**Product**
Uncrewed survey catamaran boat with a multibeam echo sounder.

**Who needs it and why**
Surveyors chart reservoirs, rivers and harbours too shallow or too foul for a crewed launch. Two people bring the boat to the bank, run it from shore and take it home the same day.

**Goals**
- Twelve boats a year.
- 3 knots for four hours, at an average of 345 W, of which survey equipment takes 95 W. Battery supply, 12.8 V nominal.
- Carries 15 kg of survey equipment, including aerials and mounts.
- Turns between lines in little more than its own length.
- Controlled from shore at 2 km. Comes home if the survey equipment fails.
- Can be stopped from shore and by anyone beside either hull.

**Limits**
- Afloat: 2.3 m long and 1.35 m wide at most.
- 85 kg all up. No single lift over 30 kg. Put together on the bank without tools.
- Works in 0.5 m of water. Striking the bottom may cost one small part, changed on the bank.
- One leak must not sink it.
- Fresh and salt water, rain, gusts to 20 m/s. The satellite antennas and the sonar take a 50 N push by hand.

**Must fit**
- Multibeam head: 190 x 104 x 139 mm, 3.9 kg, four M6 threads at 100 x 76 mm. It needs a clear view to 75 degrees either side of vertical.
- Inertial unit: 118 x 100 x 58 mm over its feet, four M5 screws at 104 x 76 mm. Head and unit must agree in heading within 0.1 degree after refitting.
- Two satellite antennas, 146 mm across, on 5/8-11 studs, at least 1.5 m apart.
- Two rod aerials, each gripped at a waist 23 mm across and 54 mm long.

**Making**
We are a small workboat yard with metalworking, machining, laminating, joinery and finishing shops. Local suppliers offer castings, mouldings, extrusions, printed parts, rubber goods and circuit boards.

**Design reasoning**

**What the brief asks of the structure**

- Energy: 345 W x 4 h = 1,380 Wh usable.
- Mass budget: 40 kg of boat, 13 kg of batteries and 15 kg of payload make 68 kg.
- Worst thrust: 175 N astern from one thruster, with its leg right down.
- Handling: 50 N at an antenna or at the sonar face, and the boat picked up by one hull.

**1. Split the boat where hands can split it**

A one-piece boat breaks the 30 kg limit, so it parts into two hulls, a bridge, an arch and a sensor pod. In the budget, a hull with its thruster and batteries is about 20 kg and the pod 5.5 + 15 = 20.5 kg. Hand knobs hold the bridge, thumb nuts the pod and thumb screws the arch.

**2. Sonar, inertial unit and antennas in one pod**

A pole over the bow would put the 3.9 kg head about 1 m forward, which is 38 N m of bow-down trim, and far from the inertial unit. The head hangs under the middle of the boat instead.

- Its face is 11.5 mm above the keels, so on a flat bottom the keels touch before it does. The nearest keel edge is 265 mm to the side, which leaves the view clear to 87 degrees.
- Two 4 mm dowels, 104 mm apart, run through the strut flange and the 7.94 mm floor plate into the inertial unit's foot. Two more, 84 mm apart, locate the head. The pins are ground to suit the holes, with at most 0.02 mm of play at each fit, so the yaw errors either way add to 0.02/104 + 0.02/104 + 0.02/84 rad = 0.036 degree. With 0.03 mm of play the limits would be 0.11 degree apart, which is over the 0.1 allowed.
- Antennas 1.5 m apart can't lie across a 1.35 m boat. They stand fore and aft on 38.1 mm square booms, 1,696 mm apart. A 50 N push plus the boom's own load gives 33 N m at the root: 33,000 / 2,710 mm³ = 12 MPa.

**3. Welded sheet hulls**

Moulded laminate is the alternative. At 24 hulls a year it ties every change of line to a new mould, and each bracket and boss needs an insert. Sheet 5052-H32, 1.52 mm thick, is cut by laser, rolled and welded.

- The sides flare 20 degrees from a flat bottom. Hull centres are 800 mm apart.
- Three bulkheads make four compartments a hull. The two hulls displace nearly 200 litres up to their decks.
- The largest compartment is about 40 litres. Flooded, it leaves that hull over 55 litres to carry about half the boat.

**4. Two thrusters and no rudder**

One central thruster with a rudder can't turn the boat without driving it ahead, and it runs in the sonar's wake. A thruster behind each hull gives 140 N x 0.4 m = 56 N m of turning moment on its own, and more with the other astern.

- Each is a bought 12 V direct-drive unit: 320 W, 1,500 rpm, 1.6 N m rated and 2.0 N m peak. No reducer is needed.
- Cruising takes (345 - 95)/2 = 125 W each, 39% of the rating.
- The drive board limits current to 30 A against 25 A rated. That is about 1.6 x 30/25 = 1.9 N m, under the peak.
- Thrust passes through 6000-size ball bearings, for which 175 N is a light axial load.

**5. A leg that gives way when it strikes**

Fixed legs would pass a blow on until the tube bends, at about 276 x 1,405/287 = 1,350 N on the skeg. Here the clamp swings on a cross bolt. Thrust ahead bears on a welded stop, thrust astern on a ring screw with two 3.5 mm necks.

- At 175 N with the leg right down: 175 x 421/50.6 = 1.46 kN, or 76 MPa in the necks.
- The necks shear at about 4 kN, which is 560 N at the skeg in the shoal setting. The leg then sees 114 MPa where it leaves the clamp. Fully raised, it sees 137 MPa in its lower thread, half its yield.
- At peak thrust the leg sees 175 x 346/1,405 mm³ = 43 MPa.
- The leg slides 77 mm up and 184 mm down from its shoal setting. A cam lever grips it.

**6. A plate bridge**

Two 4.76 mm truss frames join the hulls, with rails between them. With the boat picked up by one hull, each chord above and below the window carries about 83 N of shear: 83 x 209/823 mm³ = 21 MPa. The bending of the whole frame adds about 4 MPa. Knobs and foot rails are to be tested in that lift. The pod drops between rails that slope 25 degrees, so it wedges into place.

**7. Batteries that pass the hatch**

Four 12.8 V 30 Ah batteries hold 1,536 Wh. Nine tenths of that over 4 h is 346 W. Each measures 194 mm across its rounded corners and passes the 200 mm hatch. One double-size block, 181 x 154 x 167 mm, would be over 220 mm across even its smallest face.

**8. Control apart from survey**

- The autopilot, receiver and kill relay are in the port hull. A GNSS compass stands on the arch, so the boat steers home without the pod.
- A stop button on each foredeck and the relay worked from shore cut both motors. The survey supply stays on.
- Either hull alone can feed the pod: 95 W / 12.8 V = 7.4 A.
- Motor leads leave the top of each leg and loop to a plug on the aft deck.
- Battery leads cross the midship compartment in a sealed conduit. Hull connectors have insulating bodies, so neither pole touches the aluminium.

**Making**

- Hull plating, frames, pod, brackets and shelves: 5052 sheet and plate, laser cut, then folded or rolled where the shape needs it. Folds have an inside radius of at least one thickness.
- Threads and dowel holes that must line up: finished after welding.
- Dowels: ground to suit the holes in the inertial unit and the head. Floor plate, strut flange and strut foot are then reamed to suit the dowels.
- Arms, booms, conduit, strut and legs: sawn tube. The legs are then ground and threaded.
- Leg clamp: milled 6061-T6. Bosses, caps, ring screws and antenna posts: turned.
- Fairing, aerial clamps and beacon wedge: sintered PA12, which needs no tooling for a dozen sets.
- Bought: thrusters, propellers, batteries, hatches, handles, connectors, electronics and fasteners. The drive board is made to our own layout.

**Assembly and service**

1. Weld each hull on its bulkheads, close it with the deck and coat it. Seal the bulkheads to the deck through the hatches, then leak-test.
2. Fit deck hardware, then the drive box through the aft hatch.
3. Slide the first battery aft through the fore hatch and strap it down, then fit the second.
4. Fit bracket, clamp, leg and ring screw.
5. Weld and coat the bridge and the arch, and fit aerials, camera, compass and beacon to the arch. Build the pod on the bench: racks, inertial unit, strut, sonar, booms, lid.
6. On the bank: hulls on the launching trolley, bridge on hulls, pod into bridge, arch on, plugs in.

**Check against the brief**

- Size afloat: met, 2,077 x 1,194 mm.
- Mass: 68 kg by budget. An itemised estimate reaches 77 kg, with the decks 140 mm clear. To be weighed.
- Lifts under 30 kg: met by budget for the separate parts, to be weighed. Missed at the launch: put together, the boat is at least 68/2 = 34 kg for each of two people. It must be built up on a launching trolley, which is one more thing to bring. Cradles that keep its frame clear of the sonar, wheels for a soft bank and its own weight have to be worked out.
- No tools on the bank: met.
- Payload of 15 kg: met in the mass budget.
- Mounting sizes: met as drawn. The head, 190 x 104 x 139 mm, hangs on M6 screws at 100 x 76 mm, the inertial unit sits on M5 at 104 x 76 mm and the antennas on 5/8-11 studs. The aerial clamps have a 23 mm bore and are 53 mm tall, for the 54 mm waists.
- Twelve boats a year: not shown. The shop hours for each boat have to be worked out.
- 0.5 m of water: met, 444 mm with the legs right down.
- Four hours at 3 knots: to be tested. The energy matches the budget, with only the last tenth of the charge in reserve.
- Turning, 2 km control and homing: to be tested.
- Stops from shore and both hulls: provided, to be tested.
- Antenna spacing: met, 1,696 mm. Sonar view: met, 87 degrees. Heading agreement: met, 0.02 degree from limit to limit when the strut is refitted. If head and inertial unit are refitted too, the limits are 2 x (0.02/104 + 0.02/104 + 0.02/84) rad = 0.07 degree apart.
- 50 N push: met for stress in boom and strut. The boom sees 12 MPa and the strut 50 x 282/5,326 mm³ = 2.6 MPa, where even welded 6063 yields at about 55 MPa. Boom root and antenna movement to be tested.
- Gusts: about 1 N m at the tall aerial's clamp. Grip to be tested. Salt water and rain: to be tested.
- Bottom strike: one ring screw lost if a leg strikes. Missed for a stone between the hulls, which would meet the fairing and the head. A replaceable skid ahead of them must take that blow; its strength and its wake over the sonar have to be worked out. Shear load, and the transom at that load, to be tested.
- One leak: buoyancy met, trim to be tested.

Trade-offs I accept:

- In the shoal setting the blade tips are only 23 mm under water. Full thrust needs the legs about 100 mm lower.
- The arch must come off before the pod.
- The antenna bar stands 7 mm above the compass and hides a little low sky ahead.

Open points, not yet in the model below:

- Sonar skid: no release without it.
- Launching trolley: to be worked out before release too, as the 30 kg limit is missed without it. It must be there for the first launch.

design.py (build123d, millimetres) builds the pieces and their assembly, and ends with product, the parts list, where each made piece names the folder of its shop programs. Its other words: bodies: what moves as one, the first standing still; joins: how the copies of a body hold; joints: a tree, each at 0 in the pose drawn; stops: copies that meet at the end of a range; cables: drawn only; order: each copy with the way it comes from, and how far; show: about six seconds of the product at work; yearly: how many are made in a year; spec: the ratings, loads, sizes and flows of such a product; drives: what moves each axis; tools: tool points with their payload; balances: it walks, flies, swims or balances; tolerances: datums, sizes and fits that matter, by piece. Part 1 of 5:

FILE: design.py
"""Uncrewed survey catamaran with a multibeam sonar pod: two hulls, a trussed bridge, a pod and two outboard thrusters."""
from math import asin, atan2, cos, degrees, pi, radians, sin, sqrt, tan

from build123d import *


# x runs aft from the bow tips, y to starboard. Heights are counted from the decks.
SIDES = PORT, STARBOARD = -1, 1
DECK_Z, HULL_Y, MID_X = 400, 400, 1002
SKIN, SHEET, PLATE, THICK, SLAB = 1.52, 1.9, 3.04, 4.76, 7.94  # stock gauges
CLEAR = {3: 3.4, 4: 4.5, 5: 5.5, 6: 6.6, 8: 9, 12: 12.3, 16: 16.2, 20: 20.3, 22: 22.3, 48: 48.4}
PITCH = {3: 0.5, 4: 0.7, 5: 0.8, 6: 1, 8: 1.25}
CLINCH = {4: (5.4, 7.9, 2), 5: (6.4, 8.7, 2), 6: (8.7, 11, 4)}  # self-clinching nuts: hole, body, height
NUT_12_AF, NUT_12_H = 17, 5
RIVET_HOLE, RIVET_HEAD = 7, (10, 1)  # M5 blind rivet nut
GROMMETS = {8: (5, 12, 1.8), 20: (15, 25, 2)}  # by hole: bore, flange, its thickness

# Hull lines, to the inside of the plating
FLARE, HALF_BEAM, DEPTH = 20, 180, 270
STEM_X, BOW_R = 17, 2100
AFT_START, STERN_R, TRANSOM_X = 1200, 3200, 1831
FOREFOOT_X, FOREFOOT_R = 666, 1500
RUN_X, RUN_ANGLE, KNUCKLE_R = 1563, 22, 3
OVERHANG = 14
TRIM_OUT, TRIM_IN, TRIM_LIP = 3, 6, 3
BOW_BULKHEAD_X, BULKHEAD_X = 150, 750
CONDUIT_D, CONDUIT_WALL, CONDUIT_Y, CONDUIT_Z, CONDUIT_OVER, BUSH_LIP, BUSH_SQUEEZE = 31.75, 1.588, 75, -45, 10, 2, 1.2
CONDUIT_CABLES = {"plus": (-7, 3, 7), "minus": (7, 3, 7), "stop": (0, -8, 5)}  # y and z from its axis, diameter
TAPPED_PAD_D, BULKHEAD_DRAIN, BULKHEAD_VENTS = 26, (-58, -255), ((BULKHEAD_X - 25, 100), (BULKHEAD_X + 25, 100))

# Deck fittings
HATCH_XS, HATCH_D, HATCH_BORE, HATCH_CUT, HATCH_PCD, HATCH_SCREWS = (450, 1610), 254, 200, 216, 236, 6  # 8 inch deck plate
HATCH_GASKET, HATCH_SQUEEZED, HATCH_TOP, HATCH_LID_D, HATCH_LID_T, HATCH_SEAL_D = 2, 1.5, 9, 220, 5, 208
HANDLE_XS, HANDLE_SPAN, HANDLE_L, HANDLE_H, HANDLE_W, HANDLE_FOOT = (608, 1465), 216, 250, 41, 22, 9
HANDLE_GRIP, HANDLE_BAR, HANDLE_SEAT, HANDLE_CELLS = 140, 13, 4, 8
TREAD_PITCH, TREAD_GROOVE, TREAD_DEPTH, WELL_D = 14, 2, 0.6, 144
EYE_XS, STOP_X = (61, 1795), 200
SOCKET_X, SOCKET_Y, VENT_Y = 1757, 85, 60
MAIN_X, MAIN_D, MAIN_DEPTH, MAIN_FLANGE, MAIN_THROW, CHARGE_Y = 1415, 48, 60, (56, 4), 60, 110  # main switch and charging socket; the switch stands 6 from the hood and from the deck beam, for their welds
HOLDER, HOLDER_CAP, HOLDER_X, HOLDER_Y, HOLDER_LEADS, CHARGE_LEAD = (44, 28, 14), 18, 1474, 68, 14, 4.5  # the charging fuse, under the deck beam with its cap toward the hatch
PAD_DX, PAD_L, PAD_W, FRAME_PAD = 180, 280, 50, (16, 340)
BOSS_D, BOSS_L, BOSS_THREAD, BOSS_DRILL, BOSS_HOLE = 19.05, 22, 14, 17, 19.35
DECK_BEAM, EYE_DOUBLER = (32, 318), (60, 90)
HOOD_X, HOOD_L, HOOD_H, HOOD_RAKE, HOOD_IN, HOOD_OUT = 1309, 70, 42, 66, 145, 172
HOOD_GLANDS, HOOD_THREAD, HOOD_GLAND_Z, HOOD_WAY = (16, 46), 16, 21, (54, 120)
HOOD_SOCKET_X, HOOD_SOCKET_YS = 36, {PORT: (62, 26), STARBOARD: (62,)}  # inboard: control aerial and compass; beacon
ROUND_FLANGE, ROUND_TAIL, ROUND_PLUG = 4, 15, 45  # M12 connectors to IEC 61076-2-101, in M16 x 1.5 holes
SOCKET_TAIL, PLUG_L, PAYLOAD_CABLE = 16, 59, 10  # M20 connectors
DOUBLER_W, DOUBLER_ZS, DRAIN_Z = 64, (-8, -161), -150

# Batteries and drive electronics
BATTERY, BATTERY_XS, POST_X, POST_Y, POST_PAD, POST_H, FUSE_W, FUSE_H = (181, 77, 167), (474, 657), -65, 20, 2, 27, 22, 14
LUG_T, LUG_REACH, LUG_TURNS, LEAD_D = 1.7, 18, (-35, -145), 5.5
FUSE_BUSH, FUSE_BUSH_NECK = (6.2, 12, 1.6), (8, 1.5)  # keeps stud and nut off the plus lug, so that all current passes through the fuse
BOOT_WALL, BOOT_GRIP, BOOT_REACH = 1.7, 5.6, 24  # a rubber boot over each stud; it grips the corners of the nut
TRAY_Z, TRAY_X, TRAY_W, TRAY_H, TRAY_LIP, FLOOR_X, FOAM_T = -222, 380, 84, 22, 16, 420, 3
STRAP_W, STRAP_T = 25, 1.2
XT90, XT90_NOSE, XT90_PITCH, XT90_XS, XT90_Y = (22, 21, 10.4), (12, 18, 8), 11, (500, 526), 10
SHELF_Z, SHELF_L, SHELF_W = -150, 200, 110
BOX, BOX_WALL, BOX_LID, BOX_FEET, BOX_FOOT_T, BOX_POSTS = (160, 120, 46), 2.5, 14, (174, 56), 4, (146, 106)
BOARD, BOARD_T, BOARD_HOLES, BOARD_SCREW_HOLE, BOARD_Z, BOARD_CORNER = (134, 110), 1.6, (124, 100), 3.2, 9, 3
MOTOR_CABLE, LUG_Z, ENTRY_Z, PLUG_X, FUSE_PEG, FUSE_PEG_HOLE = 11, 21, 17, 50, (-16, 35), 2.4
ENTRIES = {"plus": (-1, 37, LUG_Z, 7), "minus": (-1, 21, LUG_Z, 7), "payload": (-1, 0, ENTRY_Z, 8), "stop": (-1, -16, ENTRY_Z, 5), "link": (-1, -35, ENTRY_Z, 7),
           "motor": (1, -22, ENTRY_Z, MOTOR_CABLE), "pilot": (1, -40, ENTRY_Z, 4)}  # end of the box, y, z, cable; each is in line with its lug or plug
AUTOPILOT, RECEIVER, KILL_RELAY, AUTOPILOT_Y, RECEIVER_Y, RECEIVER_X, KILL_X = (82, 50, 16), (48, 28, 15), (40, 28, 20), 18, -32, 14, -48

# Thruster mount
LEG_X, LEG_D, LEG_WALL, LEG_TOP, LEG_THREAD, LEG_PITCH = 1904, 28.575, 3.175, 166, 22, 25.4 / 18  # 1 1/8-18 trolling motor thread
CAP_D, CAP_H, CAP_SPIGOT, CAP_THREAD, CAP_PITCH, CAP_RELIEF, CAP_TAPPED, CAP_BORED = 31.75, 15, 15, 24, 1.5, (3, 1.1), 18, 22
GLAND_THREAD, GLAND_PITCH, GLAND_TAPPED, GLAND_H = 20, 1.5, 12.5, 28  # M20 x 1.5 cable glands to EN 62444
CLAMP_TOP, CLAMP_H, CLAMP_W, CLAMP_FRONT, CLAMP_BORE, CLAMP_PLAY = -18, 95, 50.8, 40, 28.46, 0.3
CLAMP_RING, SHOULDER_X = 38, -10  # behind the shoulder the wall is thin, so that 300 N of the lever's pull takes up the play
LEG_FIT = 28.4  # the tube is ground to this above its thread, so that a cam lever can shut the clamp on it
LEG_LIFT = 76.8  # a leg rises until its thruster meets the hull, and drops until its cap meets the clamp
EAR_W, EAR_X, EAR_R, SLIT, LEVER_X, LEVER_Z = 22, 46, 8.5, 2, 36, -24
CROSS_X, CROSS_Z, CROSS_HOLE, CHEEK_X, BRACKET_ZS = -28, -20, 8.1, 14, (-18, -77)
RING_X, RING_Z, RING_THREAD, RING_PITCH, RING_THREAD_L, RING_STEM, RING_EYE, RING_EYE_Z = -20, -70, 12, 1.5, 8, (8, 10), 4, 14
RING_PIN, RING_L, RING_HOLE, RING_NECK, RING_NECK_W = 7.9, 57.5, 8.3, 3.5, 0.9  # the ring screw's shank and its two shear necks
SPLIT_RING, SPLIT_RING_WIRE = 20, (1.6, 1.2)
TILT = 51.6  # a leg swings up until it meets the edge trim

SHAFT_Z, MOTOR_D, MOTOR_BORE, NOSE_TIP, NOSE_FULL = -275, 76, 70, -124, -45
FIELD_XS, TAIL_END, SPIGOT_L, NECK_D, NECK_TOP = (35, 112), 146, 7, 36, 69
SKEG, SKEG_T = ((-62, -30), (52, -125), (62, -125), (30, -30)), 6
SHAFT_D, ROTOR_D, STACK_XS, COMMUTATOR_D, BRUSH_X = 10, 50, (48, 98), 22, 12
FRONT_BEARING_X, REAR_BEARING_X, SEAL_XS, TIE_Y = -16, 117, (130, 138), 28.5
YOKE_BORE, REGISTER_L = 65, 7.5  # the field tube is thick behind its magnets, and bored out at both ends for the housings
TIE_SEAL, TIE_GLAND, TIE_HEAD_DEPTH = (5, 1), (6.6, 1.3), 7  # an O-ring under the head of each through bolt: bore and cord; its recess
HUB_XS, PROP_R, PROP_PITCH, PIN_X, PROP_SEAT = (148, 171), 112, 102, 151, 161
BLADE = ((30, 44, 7, 0), (52, 44, 5.5, 0), (74, 38, 4.4, 3), (94, 29, 3.4, 8), (106, 20, 2.6, 12), (PROP_R, 8, 1.8, 15))  # radius, chord, thickness, sweep

# Bridge
FRAME_DX, FRAME_TOP, KNEE_Y, KNEE_Z, TRUSS_SLOPE, SHOULDER_SLOPE = 304, 256, 333, 224, 40, 20
NOTCH_TOP, NOTCH_BOTTOM, NOTCH_Z = 105, 70, 190
WINDOW_W, WINDOW_ZS, LIP_W = 418, (37, 152), 13
TRUSS = (((423, 131), (518, 51), (411, 51)), ((314, 133), (408, 141), (398, 57)), ((291, 134), (389, 51), (252, 51)),
         ((327, 210), (395, 154), (299, 145)), ((238, 152), (279, 141), (241, 62)), ((311, 220), (284, 152), (246, 167)))
TIE_SLOT, TIE_PITCH, FRAME_TIE_Y, FRAME_TIE_Z = (14, 5), 55, 86, 165
SKIRT_Z, SKIRT_EAR_Z, SKIRT_RAMP, SKIRT_BLEND = 45, 62, (175, 225), 40
FOOT_IN, FOOT_FLANGE, FOOT_WINDOW, FOOT_WINDOW_Y = 374, 28, (280, 140), 472
GUIDE_Y, GUIDE_ZS, GUIDE_PLAY = 215, (37, 200, 250), 1
SKIRT_SLOTS, SKIRT_SLOT_L = 4, 80
RAIL_ZS, RAIL_TIE_Z, RAIL_TIES, STUD_DX, STUD_Z, STUD_SLOT, STUD_PLAY = (150, 222), 159, 8, 246, 198, 8, 2
KNOB_D, KNOB_H = 38, 44

# Arch
TUBE, TUBE_WALL, TUBE_R = 38.1, 1.588, 2
ARM_Y, ARM_RAKE, ARM_TOP, ARM_HOLE, ARM_HOLE_END = 268, 40, 243, 20, 25
ARCH_FOOT, ARCH_BOLTS = ((244, 158), (290, 158), (324, 206), (324, 225), (290, 238), (290, 246), (244, 246)), ((312, 217), (270, 170))
BAR_X, BAR_W, BAR_ZS, BAR_TIES, BAR_TIE_PITCH, BAR_TIE_Z = 1500, 584, (327, 404), 10, 45, 336
AERIAL_Y, AERIAL_DX, AERIAL_Z, AERIAL_BOLTS, AERIAL_D = 187, 38, 370, (58, 37), 25
SADDLE_W, SADDLE_GAP, SADDLE_EAR, AERIAL_WAIST, AERIAL_WAIST_L = 74, 1, 7, 23, 54
SADDLE_PLAY = 1  # a clamp is this much shorter than the waist that it grips
WHITE_TOP, WHITE_CAP, GREY_TOP, GREY_D, AERIAL_FOOT, FERRULE_TOP = 713, 27, 939, 20, 330, 424
RADIO_ZS, RADIO_D, BOOT_L = (130, 293), 37, 48
CAMERA_Z, CAMERA_L, CAMERA_D, CAMERA_SCREWS = 371, 137, 70, 40
COMPASS_D, COMPASS_H, COMPASS_DX, COMPASS_Z, COMPASS_SCREWS, COMPASS_SHELF = 50, 14, 33, 383, 30, (60, 60, 22)  # behind the antenna bar, half a metre from the motor leads
BEACON_X, BEACON_Z, BEACON_D, BEACON_BASE, BEACON_LENS = 1447, 388, 77, 29, 17
WEDGE_FRONT, WEDGE_BOLTS, WEDGE_WAY_S, WEDGE_WAY, WEDGE_SEAT, WEDGE_ROOF, WEDGE_ARCH, WEDGE_ARCH_S = 32, (-30, -16), 10, 8, 5, 4, 26, -22

# Pod
POD_L, POD_FLOOR, POD_Y, POD_KNEE, POD_FLARE, POD_TOP = 530, 27, 324, 224, 25, 252
OPENING, LID_Y, LID_LIP, LID_GASKET, LID_SQUEEZED, GASKET_W = (416, 420), 283, 13, 6, 3.7, 10
LID_RIB, LEDGE_RIB = (404, 35), 25  # with these ribs the gasket is squeezed by 28% in the middle of a side and 38% at the screws
LID_SCREWS, LID_GLAND_X, GLAND_FLANGE, POD_HANDLE_Y, INLINE_AT, INLINE_TURN = (466, 276), -174, 36, 305, (10, -70), -24
PANEL, PANEL_Z, PANEL_CUT, PANEL_PITCH, PANEL_ROWS, PANEL_RING = (386, 120), 96, (340, 76), 26, (13, 3), (364, 99)
PAYLOAD_Y, RADIO_SOCKET_Y, CAMERA_SOCKET_Y, SONAR_SOCKET_Y, POD_VENT_Y = 140, 42, 86, -80, -36
STRINGER_H, STRINGER_END, STRINGER_RAMP, STRINGER_SCREW_Z = 35, 7, 100, 48
BOOM_DOUBLER_ZS, RIB_W, RIB_END, RIB_RAMP = (167, 248), 40, 12, 150
BOOM_Z, BOOM_END, GNSS_DX, BOOM_WAY_DX, BOOM_WAY, ROOT_WAY = 218, 880, 848, 690, 20, 25
BOOM_SLOT_DX, BOOM_SLOT, ROOT_TAB = 432, (38, 16), (56, 186)
ROOT, ROOT_SCREW_YS, ROOT_SCREW_Z, ROOT_SINK, WING, WING_Z = (186, 46), (-78, -43, 43, 78), 224, 13.44, (150, 52), 209
POST_AF, POST_L, POST_STUD, POST_RELIEF, POST_D, POST_PITCH = 22.225, 21, 14, (3, 1.6), 15.875, 25.4 / 11  # 5/8-11 survey thread
GNSS_D, GNSS_BASE, GNSS_DOME, GNSS_RIBS, TIE_DXS = 146, 25, 38, 8, (-665, 760, 795)
TNC_D, TNC_PITCH, TNC_L, TNC_PLUG, TNC_AT, TNC_DROOP, TNC_FLANGE, TNC_TAIL = 11.11, 25.4 / 28, 8, 45, (55, 0, 10), 25, 4, 14  # TNC, 7/16-28
RACK_L, RACK_Y, RACK_Z, RACK_TOP, RACK_SCREW_DX, RACK_SCREW_Z = 340, 115, 98, 138, 140, 122
UNIT_Y, LARGE_X, SMALL_X, LARGE_HOLES, SMALL_HOLES = 185, -62, 108, (150, 90), (76, 56)
PROCESSOR, COMPUTER, CONVERTER, SWITCH = (190, 120, 70), (180, 120, 55), (100, 80, 40), (100, 80, 30)
IMU, IMU_FOOT, IMU_HOLES, IMU_DOWEL_DX, FLANGE = (86, 100, 58), 8, (104, 76), 52, (196, 170)
STRUT_D, STRUT_WALL, STRUT_BOLTS = 50.8, 3.175, (160, 138)
FAIRING_ZS, FAIRING_W, FAIRING_WALL, FAIRING_ROOF = (-260, -115), 160, 3, 6
FAIRING_NOSE, FAIRING_WAIST, FAIRING_TAIL, TAIL_R = -75, 30, 165, 22
WINDOW_Z, OUTLET, INLET, INLETS, INLET_PITCH, BAFFLE_Z = 28, (16, 34), (8, 34), 3, 20, 47  # over the fairing's bottom
SONAR, SONAR_X, SONAR_HOLES, SONAR_PLUG_X = (190, 104), -20, (100, 76), 52
SONAR_DOWEL_Y, SPACER_D, DOWEL_L, DOWEL_TIGHT, DOWEL_FREE = 42, 14, 20, 0.03, 0.02  # the most play that keeps head and inertial unit within 0.1 degree
DOWEL_SLOT = 1  # head and inertial unit each take one dowel in a hole and the other in a slot this much longer
COIL_AT, COIL_SIZE, COIL_TURNS, SONAR_CABLE = (1627, -410, 21), (135, 105), 2.75, 13
PROBE_X, PROBE_D, PROBE_TOP, PROBE_COLLAR, FOOT_PLATE = 118, 30, -65, (38, 3), (-85, 145, 104)

# Worked-out sizes
BOW_END = STEM_X + sqrt(BOW_R**2 - (BOW_R - HALF_BEAM * cos(radians(FLARE))) ** 2)
BULKHEAD_SAG = BOW_R - sqrt(BOW_R**2 - (BOW_END - BULKHEAD_X) ** 2)
BULKHEAD_XS = BULKHEAD_X, AFT_START + sqrt(STERN_R**2 - (STERN_R - BULKHEAD_SAG) ** 2) - SKIN  # the aft one stands where the same plate fits
TRANSOM_AFT = TRANSOM_X + PLATE
CHEEK_Y = CLAMP_W / 2 + CLAMP_PLAY + THICK
BRIDGE_Z = THICK
FOOT_Y = KNEE_Y + (KNEE_Z - BRIDGE_Z) / tan(radians(TRUSS_SLOPE))
SPAN = 2 * (FRAME_DX - THICK)
ARM_X = MID_X + FRAME_DX + THICK
ARM_L = (BAR_X - ARM_X) / cos(radians(ARM_RAKE))
SADDLE_H = AERIAL_WAIST_L - SADDLE_PLAY
LID_Z = POD_TOP + SKIN + LID_SQUEEZED
FLOOR_TOP = POD_FLOOR + SKIN
STRUT_L = POD_FLOOR - THICK - FAIRING_ZS[1] - THICK
BATTERY_Z = TRAY_Z + SKIN + FOAM_T
BOX_X = HATCH_XS[1]
PANEL_X = POD_L / 2 + HATCH_SQUEEZED
LEG_FOOT = NECK_TOP - LEG_THREAD
LEG_L = LEG_TOP - SHAFT_Z - LEG_FOOT
LEG_DROP = LEG_TOP - CLAMP_TOP
RING_NECKS = 0, (RING_NECK_W - CLAMP_PLAY) / 2 - CLAMP_W  # where each begins, from the shoulder: one at each face of the clamp
RING_TRAVEL = RING_L + CLAMP_PLAY + THICK
LID_TOP = LID_Z + SHEET
POD_INSIDE = POD_L / 2 - SHEET
NETWORK_YS, LARGE_SOCKET_YS = (RADIO_SOCKET_Y, CAMERA_SOCKET_Y), (-PAYLOAD_Y, PAYLOAD_Y, SONAR_SOCKET_Y)
IMU_DOWELS, SONAR_DOWELS = [(s * IMU_DOWEL_DX, 0) for s in SIDES], [(SONAR_X, s * SONAR_DOWEL_Y) for s in SIDES]
BATTERY_TOP, BOX_TOP = BATTERY_Z + BATTERY[2], SHELF_Z + BOX[2] + BOX_LID
UP, DOWN = (Align.CENTER, Align.CENTER, Align.MIN), (Align.CENTER, Align.CENTER, Align.MAX)


def half_breadth(x, z=0):
    """Inside half breadth of a hull."""
    radius, run = (BOW_R, BOW_END - x) if x < BOW_END else (STERN_R, max(x - AFT_START, 0))
    return HALF_BEAM - (radius - sqrt(radius**2 - run**2)) / cos(radians(FLARE)) + z * tan(radians(FLARE))


def keel(x):
    """Height of the inside of a hull's bottom."""
    if x < FOREFOOT_X:
        return FOREFOOT_R - sqrt(FOREFOOT_R**2 - (FOREFOOT_X - x) ** 2) - DEPTH
    return max(x - RUN_X, 0) * tan(radians(RUN_ANGLE)) - DEPTH


def pod_side(z):
    """Outside half breadth of the pod."""
    return POD_Y - (POD_KNEE - z) * tan(radians(POD_FLARE))


def shoulder(y):
    """Height of the underside of the pod's sloping shoulder."""
    return POD_KNEE + (POD_Y - y) * tan(radians(SHOULDER_SLOPE))


def truss_edge(z):
    return FOOT_Y - (z - BRIDGE_Z) / tan(radians(TRUSS_SLOPE))


def grid(size, x=0, y=0):
    return [(x + a * size[0] / 2, y + b * size[1] / 2) for a in SIDES for b in SIDES]


def ring(d, count):
    return [(d / 2 * cos(2 * pi * k / count), d / 2 * sin(2 * pi * k / count)) for k in range(count)]


def row(count, pitch):
    return [(k - (count - 1) / 2) * pitch for k in range(count)]


def both_ways(half):
    """A symmetric outline from its half on the positive side."""
    return [*half, *[(-a, b) for a, b in reversed(half)]]


PANEL_SCREWS = [(u, s * PANEL_RING[1] / 2) for s in SIDES for u in row(PANEL_ROWS[0], PANEL_PITCH)] + [(s * PANEL_RING[0] / 2, v) for s in SIDES for v in row(PANEL_ROWS[1], PANEL_PITCH)]
DECK_BOSSES = [(x, 0) for x in (*EYE_XS, MID_X - PAD_DX, MID_X + PAD_DX)] + [(x, s * HANDLE_SPAN / 2) for x in HANDLE_XS for s in SIDES]
UNIT_HOLES = grid(LARGE_HOLES, LARGE_X, UNIT_Y) + grid(SMALL_HOLES, SMALL_X, UNIT_Y)


def side_plane(side, z, x=0, out=0):
    """On the pod's sloping side: z points outward, y up the slope."""
    normal = Vector(0, side * cos(radians(POD_FLARE)), -sin(radians(POD_FLARE)))
    return Plane(Vector(x, side * pod_side(z), z) + normal * out, x_dir=(-side, 0, 0), z_dir=normal)


def shoulder_plane(side, x=0, out=0):
    """Under a pod handle: z points outward."""
    normal = Vector(0, side * sin(radians(SHOULDER_SLOPE)), cos(radians(SHOULDER_SLOPE)))
    return Plane(Vector(x, side * POD_HANDLE_Y, shoulder(POD_HANDLE_Y)) + normal * out, x_dir=(1, 0, 0), z_dir=normal)


def outline(*points):
    """A polygon that faces up, whichever way round its corners are listed."""
    area = sum(a[0] * b[1] - a[1] * b[0] for a, b in zip(points, points[1:] + points[:1]))
    return Face(Wire.make_polygon(points if area > 0 else points[::-1]))


def rounded(points, radii):
    """An outline with a radius at each corner (0 leaves it sharp)."""
    face = outline(*points)
    for point, radius in zip(points, radii if isinstance(radii, (list, tuple)) else [radii] * len(points)):
        if radius:
            face = face.fillet_2d(radius, [face.vertices().sort_by_distance((*point, 0))[0]])
    return face


def folded(points, t):
    """Section of a folded sheet: it lies to the left of the line, with inside radii of one thickness."""
    ways = [(Vector(b) - Vector(a)).normalized() for a, b in zip(points, points[1:])]
    lefts = [Vector(-w.Y, w.X) for w in ways]
    far = [Vector(p) + (a + b) * (t / (1 + a.dot(b))) for p, a, b in zip(points, lefts[:1] + lefts, lefts + lefts[-1:])]
    near_radii = [2 * t if a.cross(b).Z > 0 else t for a, b in zip(ways, ways[1:])]
    return rounded([*points, *[(p.X, p.Y) for p in reversed(far)]], [0, *near_radii, 0, 0, *[3 * t - r for r in reversed(near_radii)], 0])


def turned(*points, axis=Axis.Z):
    """A solid of revolution from (radius, place along the axis) points."""
    with BuildPart() as part:
        with BuildSketch(Plane.XZ if axis == Axis.Z else Plane.XY):
            add(outline(*(points if axis == Axis.Z else [(b, a) for a, b in points])))
        revolve(axis=axis)
    return part.part


# ---------------------------------------------------------------- hulls
def keel_line():
    bow_x, stern_x = 0, TRANSOM_X + 50
    lead = KNUCKLE_R * tan(radians(RUN_ANGLE / 2))
    run = (RUN_X + lead * cos(radians(RUN_ANGLE)), lead * sin(radians(RUN_ANGLE)) - DEPTH)
    with BuildLine() as line:
        RadiusArc((bow_x, keel(bow_x)), (FOREFOOT_X, -DEPTH), -FOREFOOT_R)
        Line((FOREFOOT_X, -DEPTH), (RUN_X - lead, -DEPTH))
        RadiusArc((RUN_X - lead, -DEPTH), run, -KNUCKLE_R)
        Line(run, (stern_x, keel(stern_x)))
    return line.edges()


def side_line(side):
    """The rolled section of a side, set below the keel, and the sweep up its flare."""
    lean = cos(radians(FLARE))
    at = lambda x: (x, half_breadth(x) * lean)
    with BuildLine() as line:
        RadiusArc(at(0), at(BOW_END), BOW_R)
        Line(at(BOW_END), at(AFT_START))
        RadiusArc(at(AFT_START), at(TRANSOM_X + 50), STERN_R)
    rise = Vector(0, side * sin(radians(FLARE)), lean)
    plane = Plane(rise * -400, x_dir=(1, 0, 0), z_dir=rise * side)
    return [plane * edge for edge in line.edges()], rise * 500


def make_hull_side(side):
    with BuildPart() as profile:
        with BuildSketch(Plane.XZ):
            with BuildLine():
                add(keel_line())
                Polyline((0, keel(0)), (0, -SKIN), (TRANSOM_X + 50, -SKIN), (TRANSOM_X + 50, keel(TRANSOM_X + 50)))
            make_face()
        extrude(amount=-side * 200)
        split(bisect_by=Plane.YZ.offset(TRANSOM_X), keep=Keep.BOTTOM)
    edges, along = side_line(side)
    with BuildPart() as plate:
        for edge in edges:
            for face in (Face.extrude(edge, along) & profile.part).faces():
                thicken(face, amount=SKIN, normal_override=(0, side, 0))
    return plate.part


def make_left_side():
    return make_hull_side(PORT)


def make_right_side():
    return make_hull_side(STARBOARD)


def make_hull_bottom():
    tip_x = next(x for x in range(FOREFOOT_X) if half_breadth(x, keel(x)) > 0.5)
    with BuildPart() as room:
        with Locations((tip_x, -HALF_BEAM, -DEPTH - 10)):
            Box(TRANSOM_X - tip_x, 2 * HALF_BEAM, DEPTH, align=Align.MIN)
        for side in SIDES:
            edges, along = side_line(side)
            inward = Vector(0, -side * cos(radians(FLARE)), sin(radians(FLARE))) * 500
            start, end = edges[0] @ 0, edges[-1] @ 1
            extrude(Face(Wire([*edges, *Wire.make_polygon([end, end + inward, start + inward, start], close=False).edges()])), amount=along.length, dir=along, mode=Mode.INTERSECT)
    with BuildPart() as plate:
        for edge in keel_line():
            for face in (Face.extrude(Plane.XZ.offset(HALF_BEAM) * edge, (0, 2 * HALF_BEAM, 0)) & room.part).faces():
                thicken(face, amount=SKIN, normal_override=(0, 0, -1))
    return plate.part


def hull_section(x, top=-SKIN):
    """The inside of the hull at a station, cut off flat where the sides meet."""
    low = max(keel(x), (1 - half_breadth(x)) / tan(radians(FLARE)))
    return outline(*both_ways([(half_breadth(x, low), low), (half_breadth(x, top), top)]))


def make_bulkhead():
    with BuildPart() as plate:
        with BuildSketch():
            add(hull_section(BULKHEAD_XS[0]))
            with Locations((CONDUIT_Y, CONDUIT_Z)):
                Circle(CONDUIT_D / 2 + 0.15, mode=Mode.SUBTRACT)
            with Locations(BULKHEAD_DRAIN):
                Circle(CLEAR[12] / 2, mode=Mode.SUBTRACT)
        extrude(amount=SKIN)
    return plate.part


def make_bow_bulkhead():
    with BuildPart() as plate:
        extrude(hull_section(BOW_BULKHEAD_X), amount=SKIN)
    return plate.part


def make_tray_floor():
    with BuildPart() as plate:
        with BuildSketch():
            add(hull_section(FLOOR_X, TRAY_Z))
            with Locations((0, keel(FLOOR_X))):
                Circle(8, mode=Mode.SUBTRACT)  # limber hole
        extrude(amount=SKIN)
    return plate.part


def make_conduit():  # keeps the midship compartment sealed
    with BuildPart() as tube:
        with BuildSketch():
            Circle(CONDUIT_D / 2)
            Circle(CONDUIT_D / 2 - CONDUIT_WALL, mode=Mode.SUBTRACT)
        extrude(amount=BULKHEAD_XS[1] - BULKHEAD_XS[0] + SKIN + 2 * CONDUIT_OVER)
    return tube.part


def make_round_pad(thread):
    with BuildPart() as pad:
        Cylinder(TAPPED_PAD_D / 2, THICK, align=UP)
        Hole(thread / 2)
    return pad.part


def make_tapped_pad():  # M12 x 1.5, for a vent or a drain plug
    return make_round_pad(12)


def make_battery_tray():  # its lip and the bulkhead hold the batteries lengthwise
    relief = 3 * SKIN
    with BuildPart() as tray:
        with BuildSketch(Plane.YZ.offset(relief)):
            add(folded([(-TRAY_W / 2, TRAY_H), (-TRAY_W / 2, 0), (TRAY_W / 2, 0), (TRAY_W / 2, TRAY_H)], SKIN))
        extrude(amount=BULKHEAD_XS[0] - TRAY_X - relief)
        with BuildSketch(Plane.XZ):
            add(folded([(0, TRAY_LIP), (0, 0), (relief, 0)], SKIN))
        extrude(amount=TRAY_W / 2 - relief, both=True)
    return tray.part


def make_battery_pad():
    with BuildPart() as pad:
        with BuildSketch():
            RectangleRounded(BATTERY[0] - 2, BATTERY[1] - 2, 3)
        extrude(amount=FOAM_T)
    return pad.part


def make_drive_shelf():
    fore, aft = -SHELF_L / 2, SHELF_L / 2
    with BuildPart() as shelf:
        with BuildSketch(Plane.XZ):
            add(folded([(aft, keel(BOX_X + aft) - SHELF_Z), (aft, 0), (fore, 0), (fore, -DEPTH - SHELF_Z)], SKIN))
        extrude(amount=SHELF_W / 2, both=True)
        with BuildSketch(Plane.YZ.offset(aft - SKIN)):  # the aft leg narrows with the run
            for s in SIDES:
                add(outline((s * SHELF_W / 2, -30), (s * SHELF_W / 2, -DEPTH), (s * (SHELF_W / 2 - 60), -DEPTH)))
        extrude(amount=SKIN, mode=Mode.SUBTRACT)
        with Locations(*grid(BOX_FEET)):
            Hole(CLINCH[4][0] / 2, SKIN)
    return shelf.part


def make_transom():
    with BuildPart() as plate:
        with BuildSketch():
            add(hull_section(TRANSOM_X))
            with Locations(*[(0, CLAMP_TOP + z) for z in BRACKET_ZS]):
                Circle(CLEAR[8] / 2, mode=Mode.SUBTRACT)
            with Locations((0, DRAIN_Z)):
                Circle(CLEAR[12] / 2, mode=Mode.SUBTRACT)
        extrude(amount=PLATE)
    return plate.part


def make_transom_doubler():
    with BuildPart() as plate:
        with BuildSketch():
            with Locations((0, sum(DOUBLER_ZS) / 2)):
                RectangleRounded(DOUBLER_W, DOUBLER_ZS[0] - DOUBLER_ZS[1], 8)
            with Locations(*[(0, CLAMP_TOP + z) for z in BRACKET_ZS]):
                Circle(CLEAR[8] / 2, mode=Mode.SUBTRACT)
            with Locations((0, DRAIN_Z)):
                Circle(12 / 2, mode=Mode.SUBTRACT)  # M12 x 1.5
        extrude(amount=THICK)
    return plate.part


def make_blind_boss():  # a watertight M8 thread under the plating
    with BuildPart() as boss:
        Cylinder(BOSS_D / 2, BOSS_L, align=DOWN)
        chamfer(boss.edges().sort_by(Axis.Z)[-1], 0.5)
        core = (8 - PITCH[8]) / 2 + 0.025
        add(turned((0, 0), (4, 0), (4, -BOSS_THREAD), (core, -BOSS_THREAD), (core, -BOSS_DRILL), (0, -BOSS_DRILL - core * tan(radians(20)))), mode=Mode.SUBTRACT)
    return boss.part


def deck_plan(out):
    """The sheer line, grown outward."""
    at = lambda x, s: (x, s * half_breadth(x))
    with BuildSketch() as plan:
        with BuildLine():
            for s in SIDES:
                ThreePointArc((STEM_X, 0), at((STEM_X + BOW_END) / 2, s), at(BOW_END, s))
                Line(at(BOW_END, s), at(AFT_START, s))
                ThreePointArc(at(AFT_START, s), at((AFT_START + TRANSOM_X) / 2, s), at(TRANSOM_X, s))
            Line(at(TRANSOM_X, PORT), at(TRANSOM_X, STARBOARD))
        make_face()
        offset(amount=out)
    return plan.sketch


def make_deck():  # drawn for the port hull, turned over for the starboard one
    with BuildPart() as deck:
        with BuildSketch():
            add(deck_plan(OVERHANG))
            holes = [(HATCH_CUT, [(x, 0) for x in HATCH_XS]), (CLEAR[8], DECK_BOSSES),
                     (CLEAR[4], [(x + u, v) for x in HATCH_XS for u, v in ring(HATCH_PCD, HATCH_SCREWS)]),
                     (CLEAR[22], [(STOP_X, 0)]), (CLEAR[MAIN_D], [(MAIN_X, 0)]), (CLEAR[20], [(SOCKET_X, SOCKET_Y), (MAIN_X, CHARGE_Y)]), (CLEAR[12], [(SOCKET_X, -VENT_Y), *BULKHEAD_VENTS])]
            for d, places in holes:
                with Locations(*places):
                    Circle(d / 2, mode=Mode.SUBTRACT)
            with Locations((HOOD_X + HOOD_SOCKET_X, HOOD_IN - 15 - HOOD_WAY[1] / 2)):  # cable way under the hood
                RectangleRounded(*HOOD_WAY, 10, mode=Mode.SUBTRACT)
        extrude(amount=SKIN / 2, both=True)
    return deck.part


def make_coaming():
    with BuildPart() as coaming:
        with BuildSketch():
            Circle(HATCH_D / 2 - 1)
            Circle(HATCH_CUT / 2, mode=Mode.SUBTRACT)
            with PolarLocations(HATCH_PCD / 2, HATCH_SCREWS):
                Circle(4 / 2, mode=Mode.SUBTRACT)  # M4
        extrude(amount=THICK)
    return coaming.part


def make_under_deck(size, bosses):
    """A plate that spreads the load of the bosses that stand through it."""
    with BuildPart() as plate:
        with BuildSketch():
            RectangleRounded(*size, 5)
            with Locations(*bosses):
                Circle(BOSS_HOLE / 2, mode=Mode.SUBTRACT)
        extrude(amount=THICK)
    return plate.part


def make_deck_beam():  # under a handle
    return make_under_deck(DECK_BEAM, [(0, s * HANDLE_SPAN / 2) for s in SIDES])


def make_eye_doubler():  # under the stern eye
    return make_under_deck(EYE_DOUBLER, [(0, 0)])


def make_hatch_gasket():
    with BuildPart() as gasket:
        with BuildSketch():
            Circle(HATCH_D / 2)
            Circle(HATCH_CUT / 2, mode=Mode.SUBTRACT)
            with PolarLocations(HATCH_PCD / 2, HATCH_SCREWS):
                Circle(CLEAR[4] / 2, mode=Mode.SUBTRACT)
        extrude(amount=HATCH_GASKET)
    return gasket.part


def make_bridge_pad():
    with BuildPart() as pad:
        with BuildSketch():
            RectangleRounded(PAD_W, PAD_L, 10)
            Circle(CLEAR[8] / 2, mode=Mode.SUBTRACT)
        extrude(amount=THICK)
    return pad.part


def make_frame_pad():  # a truss frame stands on it, from one side of the hull to the other
    with BuildPart() as pad:
        with BuildSketch():
            RectangleRounded(*FRAME_PAD, 4)
        extrude(amount=THICK)
    return pad.part


def hood_section():
    """Inside of the cable hood, fore and aft."""
    top = HOOD_H - SHEET
    return [(SHEET, 0), (SHEET, top), (HOOD_L - top / tan(radians(HOOD_RAKE)), top), (HOOD_L, 0)]


def make_hood(side):
    """The cable hood behind the bridge; its outer end slopes like the trusses."""
    rise = HOOD_H / tan(radians(TRUSS_SLOPE))
    with BuildPart() as room:
        with BuildSketch(Plane.YZ.offset(-10)):
            add(outline((-side * HOOD_IN, 0), (side * HOOD_OUT, 0), (side * (HOOD_OUT - rise), HOOD_H), (-side * HOOD_IN, HOOD_H)))
        extrude(amount=HOOD_L + 20)
    with BuildLine() as section:
        FilletPolyline(*hood_section(), radius=SHEET)
    with BuildPart() as hood:
        for edge in section.edges():
            away = (Plane.XZ * edge) @ 0.5 - Vector(HOOD_L / 2, 0, 0)
            for face in (Face.extrude(Plane.XZ.offset(200) * edge, (0, 400, 0)) & room.part).faces():
                thicken(face, amount=SHEET, normal_override=away)
        with Locations(*[(HOOD_SOCKET_X, -side * y, HOOD_H) for y in HOOD_SOCKET_YS[side]]):  # for the sockets of the arch's leads
            Hole(CLEAR[16] / 2, 2 * SHEET)
    return hood.part


def make_port_hood():
    return make_hood(PORT)


def make_starboard_hood():
    return make_hood(STARBOARD)


def make_hood_end():
    stretch = 1 / sin(radians(TRUSS_SLOPE))
    with BuildPart() as plate:
        with BuildSketch():
            add(rounded([(x, z * stretch) for x, z in hood_section()], [0, SHEET, SHEET, 0]))
        extrude(amount=SHEET / 2, both=True)
    return plate.part


def make_gland_plate():
    with BuildPart() as plate:
        with BuildSketch():
            add(rounded(hood_section(), [0, SHEET, SHEET, 0]))
            with Locations(*[(x, HOOD_GLAND_Z) for x in HOOD_GLANDS]):
                Circle(HOOD_THREAD / 2, mode=Mode.SUBTRACT)  # tapped, pitch 1.5
        extrude(amount=THICK / 2, both=True)
    return plate.part


# ---------------------------------------------------------------- thruster mounts
# A clamp swings on its cross bolt. Thrust ahead bears on the thrust stop, thrust astern on the ring screw, which passes through both cheeks and the clamp.
# Ashore the legs are raised and swung up, and the ring screws are turned in again under the clamps, which holds the thrusters above the keel.
def make_bracket_back():
    with BuildPart() as back:
        with BuildSketch():
            Rectangle(2 * CHEEK_Y, CLAMP_H, align=(Align.CENTER, Align.MAX))
            with Locations(*[(0, z) for z in BRACKET_ZS]):
                Circle(CLEAR[8] / 2, mode=Mode.SUBTRACT)
        extrude(amount=THICK)
    return back.part


def make_cheek(ring_hole):  # the bracket is too deep a U for the brake, so it is welded
    root = TRANSOM_AFT + THICK - LEG_X
    with BuildPart() as cheek:
        with BuildSketch():
            add(rounded([(root, 0), (CHEEK_X, 0), (CHEEK_X, -CLAMP_H), (root, -CLAMP_H)], [0, 10, 10, 0]))
            with Locations((CROSS_X, CROSS_Z)):
                Circle(CROSS_HOLE / 2, mode=Mode.SUBTRACT)
            with Locations((RING_X, RING_Z)):
                Circle(ring_hole / 2, mode=Mode.SUBTRACT)
        extrude(amount=THICK / 2, both=True)
    return cheek.part


def make_bracket_cheek():  # inboard: it carries the ring screw's tip
    return make_cheek(CROSS_HOLE)


def make_tapped_cheek():  # outboard: M12 x 1.5 for the ring screw
    return make_cheek(RING_THREAD)


def make_ring_screw():  # origin on its shoulder, which bears on the clamp and takes up its side play
    pin, body, (stem, stem_l) = RING_PIN / 2, RING_THREAD / 2, RING_STEM
    top = RING_THREAD_L + stem_l
    with BuildPart() as screw:
        with BuildSketch(Plane.XZ):
            add(outline((0, -RING_L), (pin - 1, -RING_L), (pin, 1 - RING_L), (pin, 0), (body - 1, 0), (body, 1), (body, RING_THREAD_L),
                        (stem / 2, RING_THREAD_L), (stem / 2, top - 0.5), (stem / 2 - 0.5, top), (0, top)))
            with Locations(*[(RING_NECK / 2, z) for z in RING_NECKS]):
                Rectangle(pin, RING_NECK_W, align=(Align.MIN, Align.MAX), mode=Mode.SUBTRACT)
        revolve(axis=Axis.Z)
        with Locations(Location((0, 0, RING_EYE_Z), (0, 90, 0))):
            Hole(RING_EYE / 2)
    return screw.part


def make_thrust_stop():  # closes the foot of the bracket
    with BuildPart() as stop:
        Box(LEG_X - CLAMP_FRONT - TRANSOM_AFT - THICK, 2 * (CHEEK_Y - THICK), THICK, align=(Align.MAX, Align.CENTER, Align.MIN))
    return stop.part


def clamp_plan():
    with BuildSketch() as plan:
        with Locations((SHOULDER_X, 0)):
            Rectangle(CLAMP_FRONT + SHOULDER_X, CLAMP_W + 2 * EAR_R, align=(Align.MAX, Align.CENTER))
        Circle(CLAMP_RING / 2)
        Rectangle(EAR_X, EAR_W, align=(Align.MIN, Align.CENTER))
        fillet([v for v in plan.vertices() if abs(Vector(v).length - CLAMP_RING / 2) < 0.01], EAR_R)
        fillet(plan.vertices().group_by(Axis.X)[-1], 3)
        Rectangle(2 * EAR_X, CLAMP_W, mode=Mode.INTERSECT)
    return plan.sketch


def make_leg_clamp():
    with BuildPart() as clamp:
        extrude(clamp_plan(), amount=-CLAMP_H)
        Hole(CLAMP_BORE / 2)
        chamfer(clamp.edges().filter_by(GeomType.CIRCLE).filter_by(lambda e: abs(e.radius - CLAMP_BORE / 2) < 0.01), 0.5)
        Box(EAR_X, SLIT, CLAMP_H, align=(Align.MIN, Align.CENTER, Align.MAX), mode=Mode.SUBTRACT)
        with BuildSketch(Plane.XZ):
            with Locations((CROSS_X, CROSS_Z)):
                Circle(CROSS_HOLE / 2)
            with Locations((LEVER_X, LEVER_Z)):
                Circle(CLEAR[6] / 2)
            with Locations((RING_X, RING_Z)):
                Circle(RING_HOLE / 2)
        extrude(amount=CLAMP_W, both=True, mode=Mode.SUBTRACT)
    return clamp.part


def make_leg():
    with BuildPart() as leg:
        Cylinder(LEG_D / 2, LEG_THREAD, align=UP)
        chamfer(leg.edges().sort_by(Axis.Z)[0], 1)
        Cylinder(LEG_FIT / 2, LEG_L, align=UP)
        Cylinder(LEG_D / 2 - LEG_WALL, LEG_L, align=UP, mode=Mode.SUBTRACT)
        with Locations((0, 0, LEG_L)):  # M24 x 1.5 for the cap
            CounterBoreHole((CAP_THREAD - CAP_PITCH) / 2, CAP_THREAD / 2, CAP_TAPPED, CAP_BORED)
    return leg.part


def leg_cap_profile():
    spigot, bore, (relief, deep) = CAP_THREAD / 2, (GLAND_THREAD - GLAND_PITCH) / 2, CAP_RELIEF
    return [(bore, -CAP_SPIGOT), (spigot - deep, -CAP_SPIGOT), (spigot, deep - CAP_SPIGOT), (spigot, -relief), (spigot - deep, -relief), (spigot - deep, 0),
            (CAP_D / 2, 0), (CAP_D / 2, CAP_H - 1.5), (CAP_D / 2 - 1.5, CAP_H), (bore, CAP_H)]


def make_leg_cap():  # the motor cable's gland screws into it and seals on its flat top
    with BuildPart() as cap:
        with BuildSketch(Plane.XZ):
            add(outline(*leg_cap_profile()))
        revolve(axis=Axis.Z)
        with Locations((0, 0, CAP_H)):
            Hole(GLAND_THREAD / 2, GLAND_TAPPED)
    return cap.part


# ---------------------------------------------------------------- bridge and arch
def make_frame(rear):
    top_y = KNEE_Y - (FRAME_TOP - KNEE_Z) / tan(radians(SHOULDER_SLOPE))
    half = [(FOOT_Y, BRIDGE_Z), (KNEE_Y, KNEE_Z), (top_y, FRAME_TOP), (NOTCH_TOP, FRAME_TOP), (NOTCH_BOTTOM, NOTCH_Z)]
    radii = [2 * PLATE, 12, 12, 4, 4]
    with BuildPart() as frame:
        with BuildSketch():
            add(rounded(both_ways(half), radii + radii[::-1]))
            with Locations((0, sum(WINDOW_ZS) / 2)):
                RectangleRounded(WINDOW_W, WINDOW_ZS[1] - WINDOW_ZS[0], 3, mode=Mode.SUBTRACT)
            for s in SIDES:
                for opening in TRUSS[:-1] if rear else TRUSS:  # the arch's feet take the place of the top opening
                    add(rounded([(s * y, z) for y, z in opening], 3), mode=Mode.SUBTRACT)
                with Locations(*[(s * (FRAME_TIE_Y + k * TIE_PITCH), FRAME_TIE_Z) for k in range(3)]):
                    SlotOverall(*TIE_SLOT, mode=Mode.SUBTRACT)
                if rear:
                    with Locations(*[(s * y, z) for y, z in ARCH_BOLTS]):
                        Circle(CLINCH[6][0] / 2, mode=Mode.SUBTRACT)
        extrude(amount=THICK)
    return frame.part


def make_front_frame():
    return make_frame(False)


def make_rear_frame():
    return make_frame(True)


def make_window_lip():
    with BuildPart() as lip:
        with BuildSketch():
            add(rounded([(0, -WINDOW_W / 2), (LIP_W, -WINDOW_W / 2), (LIP_W, WINDOW_W / 2), (0, WINDOW_W / 2)], [0, 6, 6, 0]))
        extrude(amount=PLATE)
    return lip.part


def make_pod_guide():  # its ramp centres the pod fore and aft before the panel's sockets reach the frame
    (low, knee, top), reach = GUIDE_ZS, SPAN / 2 - POD_L / 2 - GUIDE_PLAY
    with BuildPart() as guide:
        with BuildSketch():
            add(rounded([(0, low), (-reach, low), (-reach, knee), (-3, top), (0, top)], [0, 6, 20, 0, 0]))
        extrude(amount=PLATE / 2, both=True)
    return guide.part


def make_foot_rail():
    """A channel from frame to frame: a flange beside the knobs, and the skirt."""
    slope = radians(TRUSS_SLOPE)
    skirt = Plane((0, FOOT_Y, BRIDGE_Z), x_dir=(-1, 0, 0), z_dir=(0, sin(slope), cos(slope)))
    low, high = [(z - BRIDGE_Z) / sin(slope) for z in (SKIRT_Z, SKIRT_EAR_Z)]
    with BuildPart() as rail:
        with BuildSketch(Plane.YZ):
            add(folded([(FOOT_IN, BRIDGE_Z + FOOT_FLANGE), (FOOT_IN, BRIDGE_Z), (FOOT_Y, BRIDGE_Z), (truss_edge(SKIRT_EAR_Z), SKIRT_EAR_Z)], PLATE))
        extrude(amount=SPAN / 2, both=True)
        with BuildSketch(skirt):
            add(outline(*both_ways([(SKIRT_RAMP[0], low), (SKIRT_RAMP[1], high), (SKIRT_RAMP[1], high + 1)])))
        extrude(amount=-PLATE, mode=Mode.SUBTRACT)
        fillet([e for e in rail.edges().filter_by(Axis((0, 0, 0), skirt.z_dir)) if round(abs(e.center().X)) in SKIRT_RAMP], SKIRT_BLEND)
        with BuildSketch(Plane.XY.offset(BRIDGE_Z)):  # lightening
            with Locations((0, FOOT_WINDOW_Y)):
                RectangleRounded(*FOOT_WINDOW, 20)
            with Locations(*[(s * PAD_DX, HULL_Y) for s in SIDES]):
                Circle(CLEAR[8] / 2)
        extrude(amount=PLATE, mode=Mode.SUBTRACT)
        bend = Vector(0, FOOT_Y - 2 * PLATE / tan(slope / 2), BRIDGE_Z + 2 * PLATE)
        for x in row(SKIRT_SLOTS, SPAN / SKIRT_SLOTS - 10):  # drain slots along the fold
            with BuildSketch(Plane(bend + Vector(x - SKIRT_SLOT_L / 2, 0, 0), x_dir=(0, 1, 0), z_dir=(1, 0, 0))):
                add(outline((0, 0), (3 * PLATE, -3 * PLATE), (3 * PLATE, 0.5 * PLATE)))
            extrude(amount=SKIRT_SLOT_L, mode=Mode.SUBTRACT)
    return rail.part


def make_side_rail():
    """The pod wedges between two of these; its studs drop into the slots."""
    along = lambda z: (z - STUD_Z) / cos(radians(POD_FLARE))
    top = along(RAIL_ZS[1])
    with BuildPart() as rail:
        with BuildSketch():
            with Locations((0, along(sum(RAIL_ZS) / 2))):
                Rectangle(SPAN, top - along(RAIL_ZS[0]))
            for x in (-STUD_DX, STUD_DX):
                with Locations((x, (top - STUD_PLAY) / 2)):
                    SlotCenterToCenter(top + STUD_PLAY, STUD_SLOT, rotation=90, mode=Mode.SUBTRACT)
                add(outline((x, top - 14), (x + 7, top), (x, top + 7), (x - 7, top)), mode=Mode.SUBTRACT)
            with Locations(*[(x, along(RAIL_TIE_Z)) for x in row(RAIL_TIES, TIE_PITCH)]):
                SlotOverall(*TIE_SLOT, mode=Mode.SUBTRACT)
        extrude(amount=PLATE)
    return rail.part

def make_arch_foot():
    with BuildPart() as foot:
        with BuildSketch():
            add(rounded(ARCH_FOOT, 3))
            with Locations(*ARCH_BOLTS):
                Circle(CLEAR[6] / 2, mode=Mode.SUBTRACT)
        extrude(amount=THICK / 2, both=True)
    return foot.part


def square_tube():
    with BuildSketch() as section:
        RectangleRounded(TUBE, TUBE, TUBE_R)
        RectangleRounded(TUBE - 2 * TUBE_WALL, TUBE - 2 * TUBE_WALL, TUBE_R - TUBE_WALL, mode=Mode.SUBTRACT)
    return section.sketch


BEACON_S = (BEACON_X - ARM_X) / cos(radians(ARM_RAKE)) + TUBE / 2 * tan(radians(ARM_RAKE))  # along the arm
ARM_WAYS = ARM_HOLE_END, ARM_L - ARM_HOLE_END - 30


def arm_holes(beacon):
    """Place along the arm, the face (1 on top, -1 below) and diameter."""
    holes = [(s, -1, ARM_HOLE) for s in ARM_WAYS]
    return holes + [*[(BEACON_S + s, 1, RIVET_HOLE) for s in WEDGE_BOLTS], (BEACON_S + WEDGE_WAY_S, 1, WEDGE_WAY)] * beacon


def make_arm(beacon):
    cut = Vector(cos(radians(ARM_RAKE)), 0, -sin(radians(ARM_RAKE)))
    with BuildPart() as arm:
        with BuildSketch(Plane.YZ.offset(-TUBE)):
            add(square_tube())
        extrude(amount=ARM_L + 2 * TUBE)
        split(bisect_by=Plane((0, 0, 0), z_dir=cut))
        split(bisect_by=Plane((ARM_L, 0, 0), z_dir=-cut))
        for s, face, d in arm_holes(beacon):
            with Locations((s, 0, face * TUBE / 2)):
                Cylinder(d / 2, 8, mode=Mode.SUBTRACT)
    return arm.part


def make_port_arm():
    return make_arm(True)


def make_starboard_arm():
    return make_arm(False)


def make_antenna_bar():
    with BuildPart() as bar:
        with BuildSketch():
            with Locations((0, sum(BAR_ZS) / 2)):
                RectangleRounded(BAR_W, BAR_ZS[1] - BAR_ZS[0], 6)
            with Locations(*[(y, BAR_TIE_Z) for y in row(BAR_TIES, BAR_TIE_PITCH)]):
                SlotOverall(*TIE_SLOT, mode=Mode.SUBTRACT)
            with Locations(*[p for s in SIDES for p in grid(AERIAL_BOLTS, s * AERIAL_Y, AERIAL_Z)]):
                Circle(CLEAR[5] / 2, mode=Mode.SUBTRACT)
            with Locations(*[(s * CAMERA_SCREWS / 2, CAMERA_Z) for s in SIDES]):
                Circle(CLEAR[5] / 2, mode=Mode.SUBTRACT)
        extrude(amount=THICK)
    return bar.part


def make_compass_shelf():  # origin on the aft face of the antenna bar, under the camera's screws
    reach, width, high = COMPASS_SHELF
    with BuildPart() as shelf:
        with BuildSketch(Plane.XZ):
            add(folded([(reach, COMPASS_Z), (0, COMPASS_Z), (0, COMPASS_Z - high)], SHEET))
        extrude(amount=width / 2, both=True)
        fillet(shelf.edges().filter_by(Axis.Z).group_by(Axis.X)[-1], 10)
        with Locations(*[(COMPASS_DX + s * COMPASS_SCREWS / 2, 0, COMPASS_Z) for s in SIDES]):
            Hole(CLEAR[4] / 2, SHEET)
        with Locations(Plane.YZ), Locations(*[(s * CAMERA_SCREWS / 2, CAMERA_Z) for s in SIDES]):
            Cylinder(CLEAR[5] / 2, 4 * SHEET, mode=Mode.SUBTRACT)
    return shelf.part


def make_aerial_saddle():  # about the aerial's axis; the bar lies toward -x
    with BuildPart() as saddle:
        with BuildSketch():
            with Locations((-(AERIAL_DX + SADDLE_GAP / 2) / 2, 0)):
                RectangleRounded(AERIAL_DX - SADDLE_GAP / 2, SADDLE_W, 3)
            Circle(AERIAL_WAIST / 2, mode=Mode.SUBTRACT)
            with Locations((-AERIAL_DX + 10, 0)):
                RectangleRounded(11, AERIAL_BOLTS[0] - 16, 3, mode=Mode.SUBTRACT)
        extrude(amount=SADDLE_H / 2, both=True)
        with Locations(Plane.YZ), Locations(*grid(AERIAL_BOLTS)):
            Hole(CLEAR[5] / 2)
    return saddle.part


def make_aerial_strap():
    with BuildPart() as strap:
        with BuildSketch():
            Circle(AERIAL_WAIST / 2 + 5)
            Rectangle(2 * (SADDLE_EAR + SADDLE_GAP / 2), SADDLE_W)
            fillet(vertices(), 2)
            Circle(AERIAL_WAIST / 2, mode=Mode.SUBTRACT)
        extrude(amount=SADDLE_H / 2, both=True)
        split(bisect_by=Plane.YZ.offset(SADDLE_GAP / 2))
        with Locations(Plane.YZ), Locations(*grid(AERIAL_BOLTS)):
            Hole(CLEAR[5] / 2)
    return strap.part


WEDGE_H = BEACON_Z - ARM_TOP - (BEACON_X - ARM_X) * tan(radians(ARM_RAKE))


def make_beacon_wedge():  # origin on the arm, under the beacon's axis
    slope = tan(radians(ARM_RAKE))
    back = (WEDGE_H - 2) / slope
    seat = Plane.XY.rotated((0, -ARM_RAKE, 0))
    with BuildPart() as wedge:
        with BuildSketch(Plane.XZ):
            add(outline((-WEDGE_FRONT, -WEDGE_FRONT * slope), (back, WEDGE_H - 2), (back, WEDGE_H), (-WEDGE_FRONT, WEDGE_H)))
        extrude(amount=TUBE / 2, both=True)
        fillet(wedge.faces().sort_by(Axis.X)[0].edges().filter_by(Axis.Z), 3)
        with BuildSketch(seat.offset(WEDGE_SEAT)):  # arched recess for the screws
            with Locations((WEDGE_ARCH_S - WEDGE_FRONT / 2, 0)):
                SlotCenterToCenter(WEDGE_FRONT, WEDGE_ARCH)
        extrude(amount=60, mode=Mode.SUBTRACT)
        with Locations(seat), Locations(*[(s, 0) for s in WEDGE_BOLTS]):
            Cylinder(CLEAR[5] / 2, 4 * WEDGE_SEAT, mode=Mode.SUBTRACT)
            Cylinder(RIVET_HEAD[0] / 2 + 0.5, RIVET_HEAD[1], align=UP, mode=Mode.SUBTRACT)
        with Locations(seat), Locations((WEDGE_WAY_S, 0)):
            Cylinder(WEDGE_WAY / 2, 24, mode=Mode.SUBTRACT)
            Cylinder(GROMMETS[WEDGE_WAY][1] / 2 + 0.5, GROMMETS[WEDGE_WAY][2] + 0.5, align=UP, mode=Mode.SUBTRACT)
        with Locations((0, 0, WEDGE_H)):
            Hole(CLEAR[12] / 2 + 0.1, 16)
        with BuildSketch(Plane.XY.offset(WEDGE_H - WEDGE_ROOF)):  # the beacon's nut slides in from inboard
            RegularPolygon(NUT_12_AF / 2 + 0.2, 6, major_radius=False, rotation=30)
            Rectangle(NUT_12_AF + 0.4, TUBE, align=(Align.CENTER, Align.MIN))
        extrude(amount=-NUT_12_H - 0.4, mode=Mode.SUBTRACT)
    return wedge.part


# ---------------------------------------------------------------- pod
CROWN_Y = POD_Y - (POD_TOP - POD_KNEE) / tan(radians(SHOULDER_SLOPE))
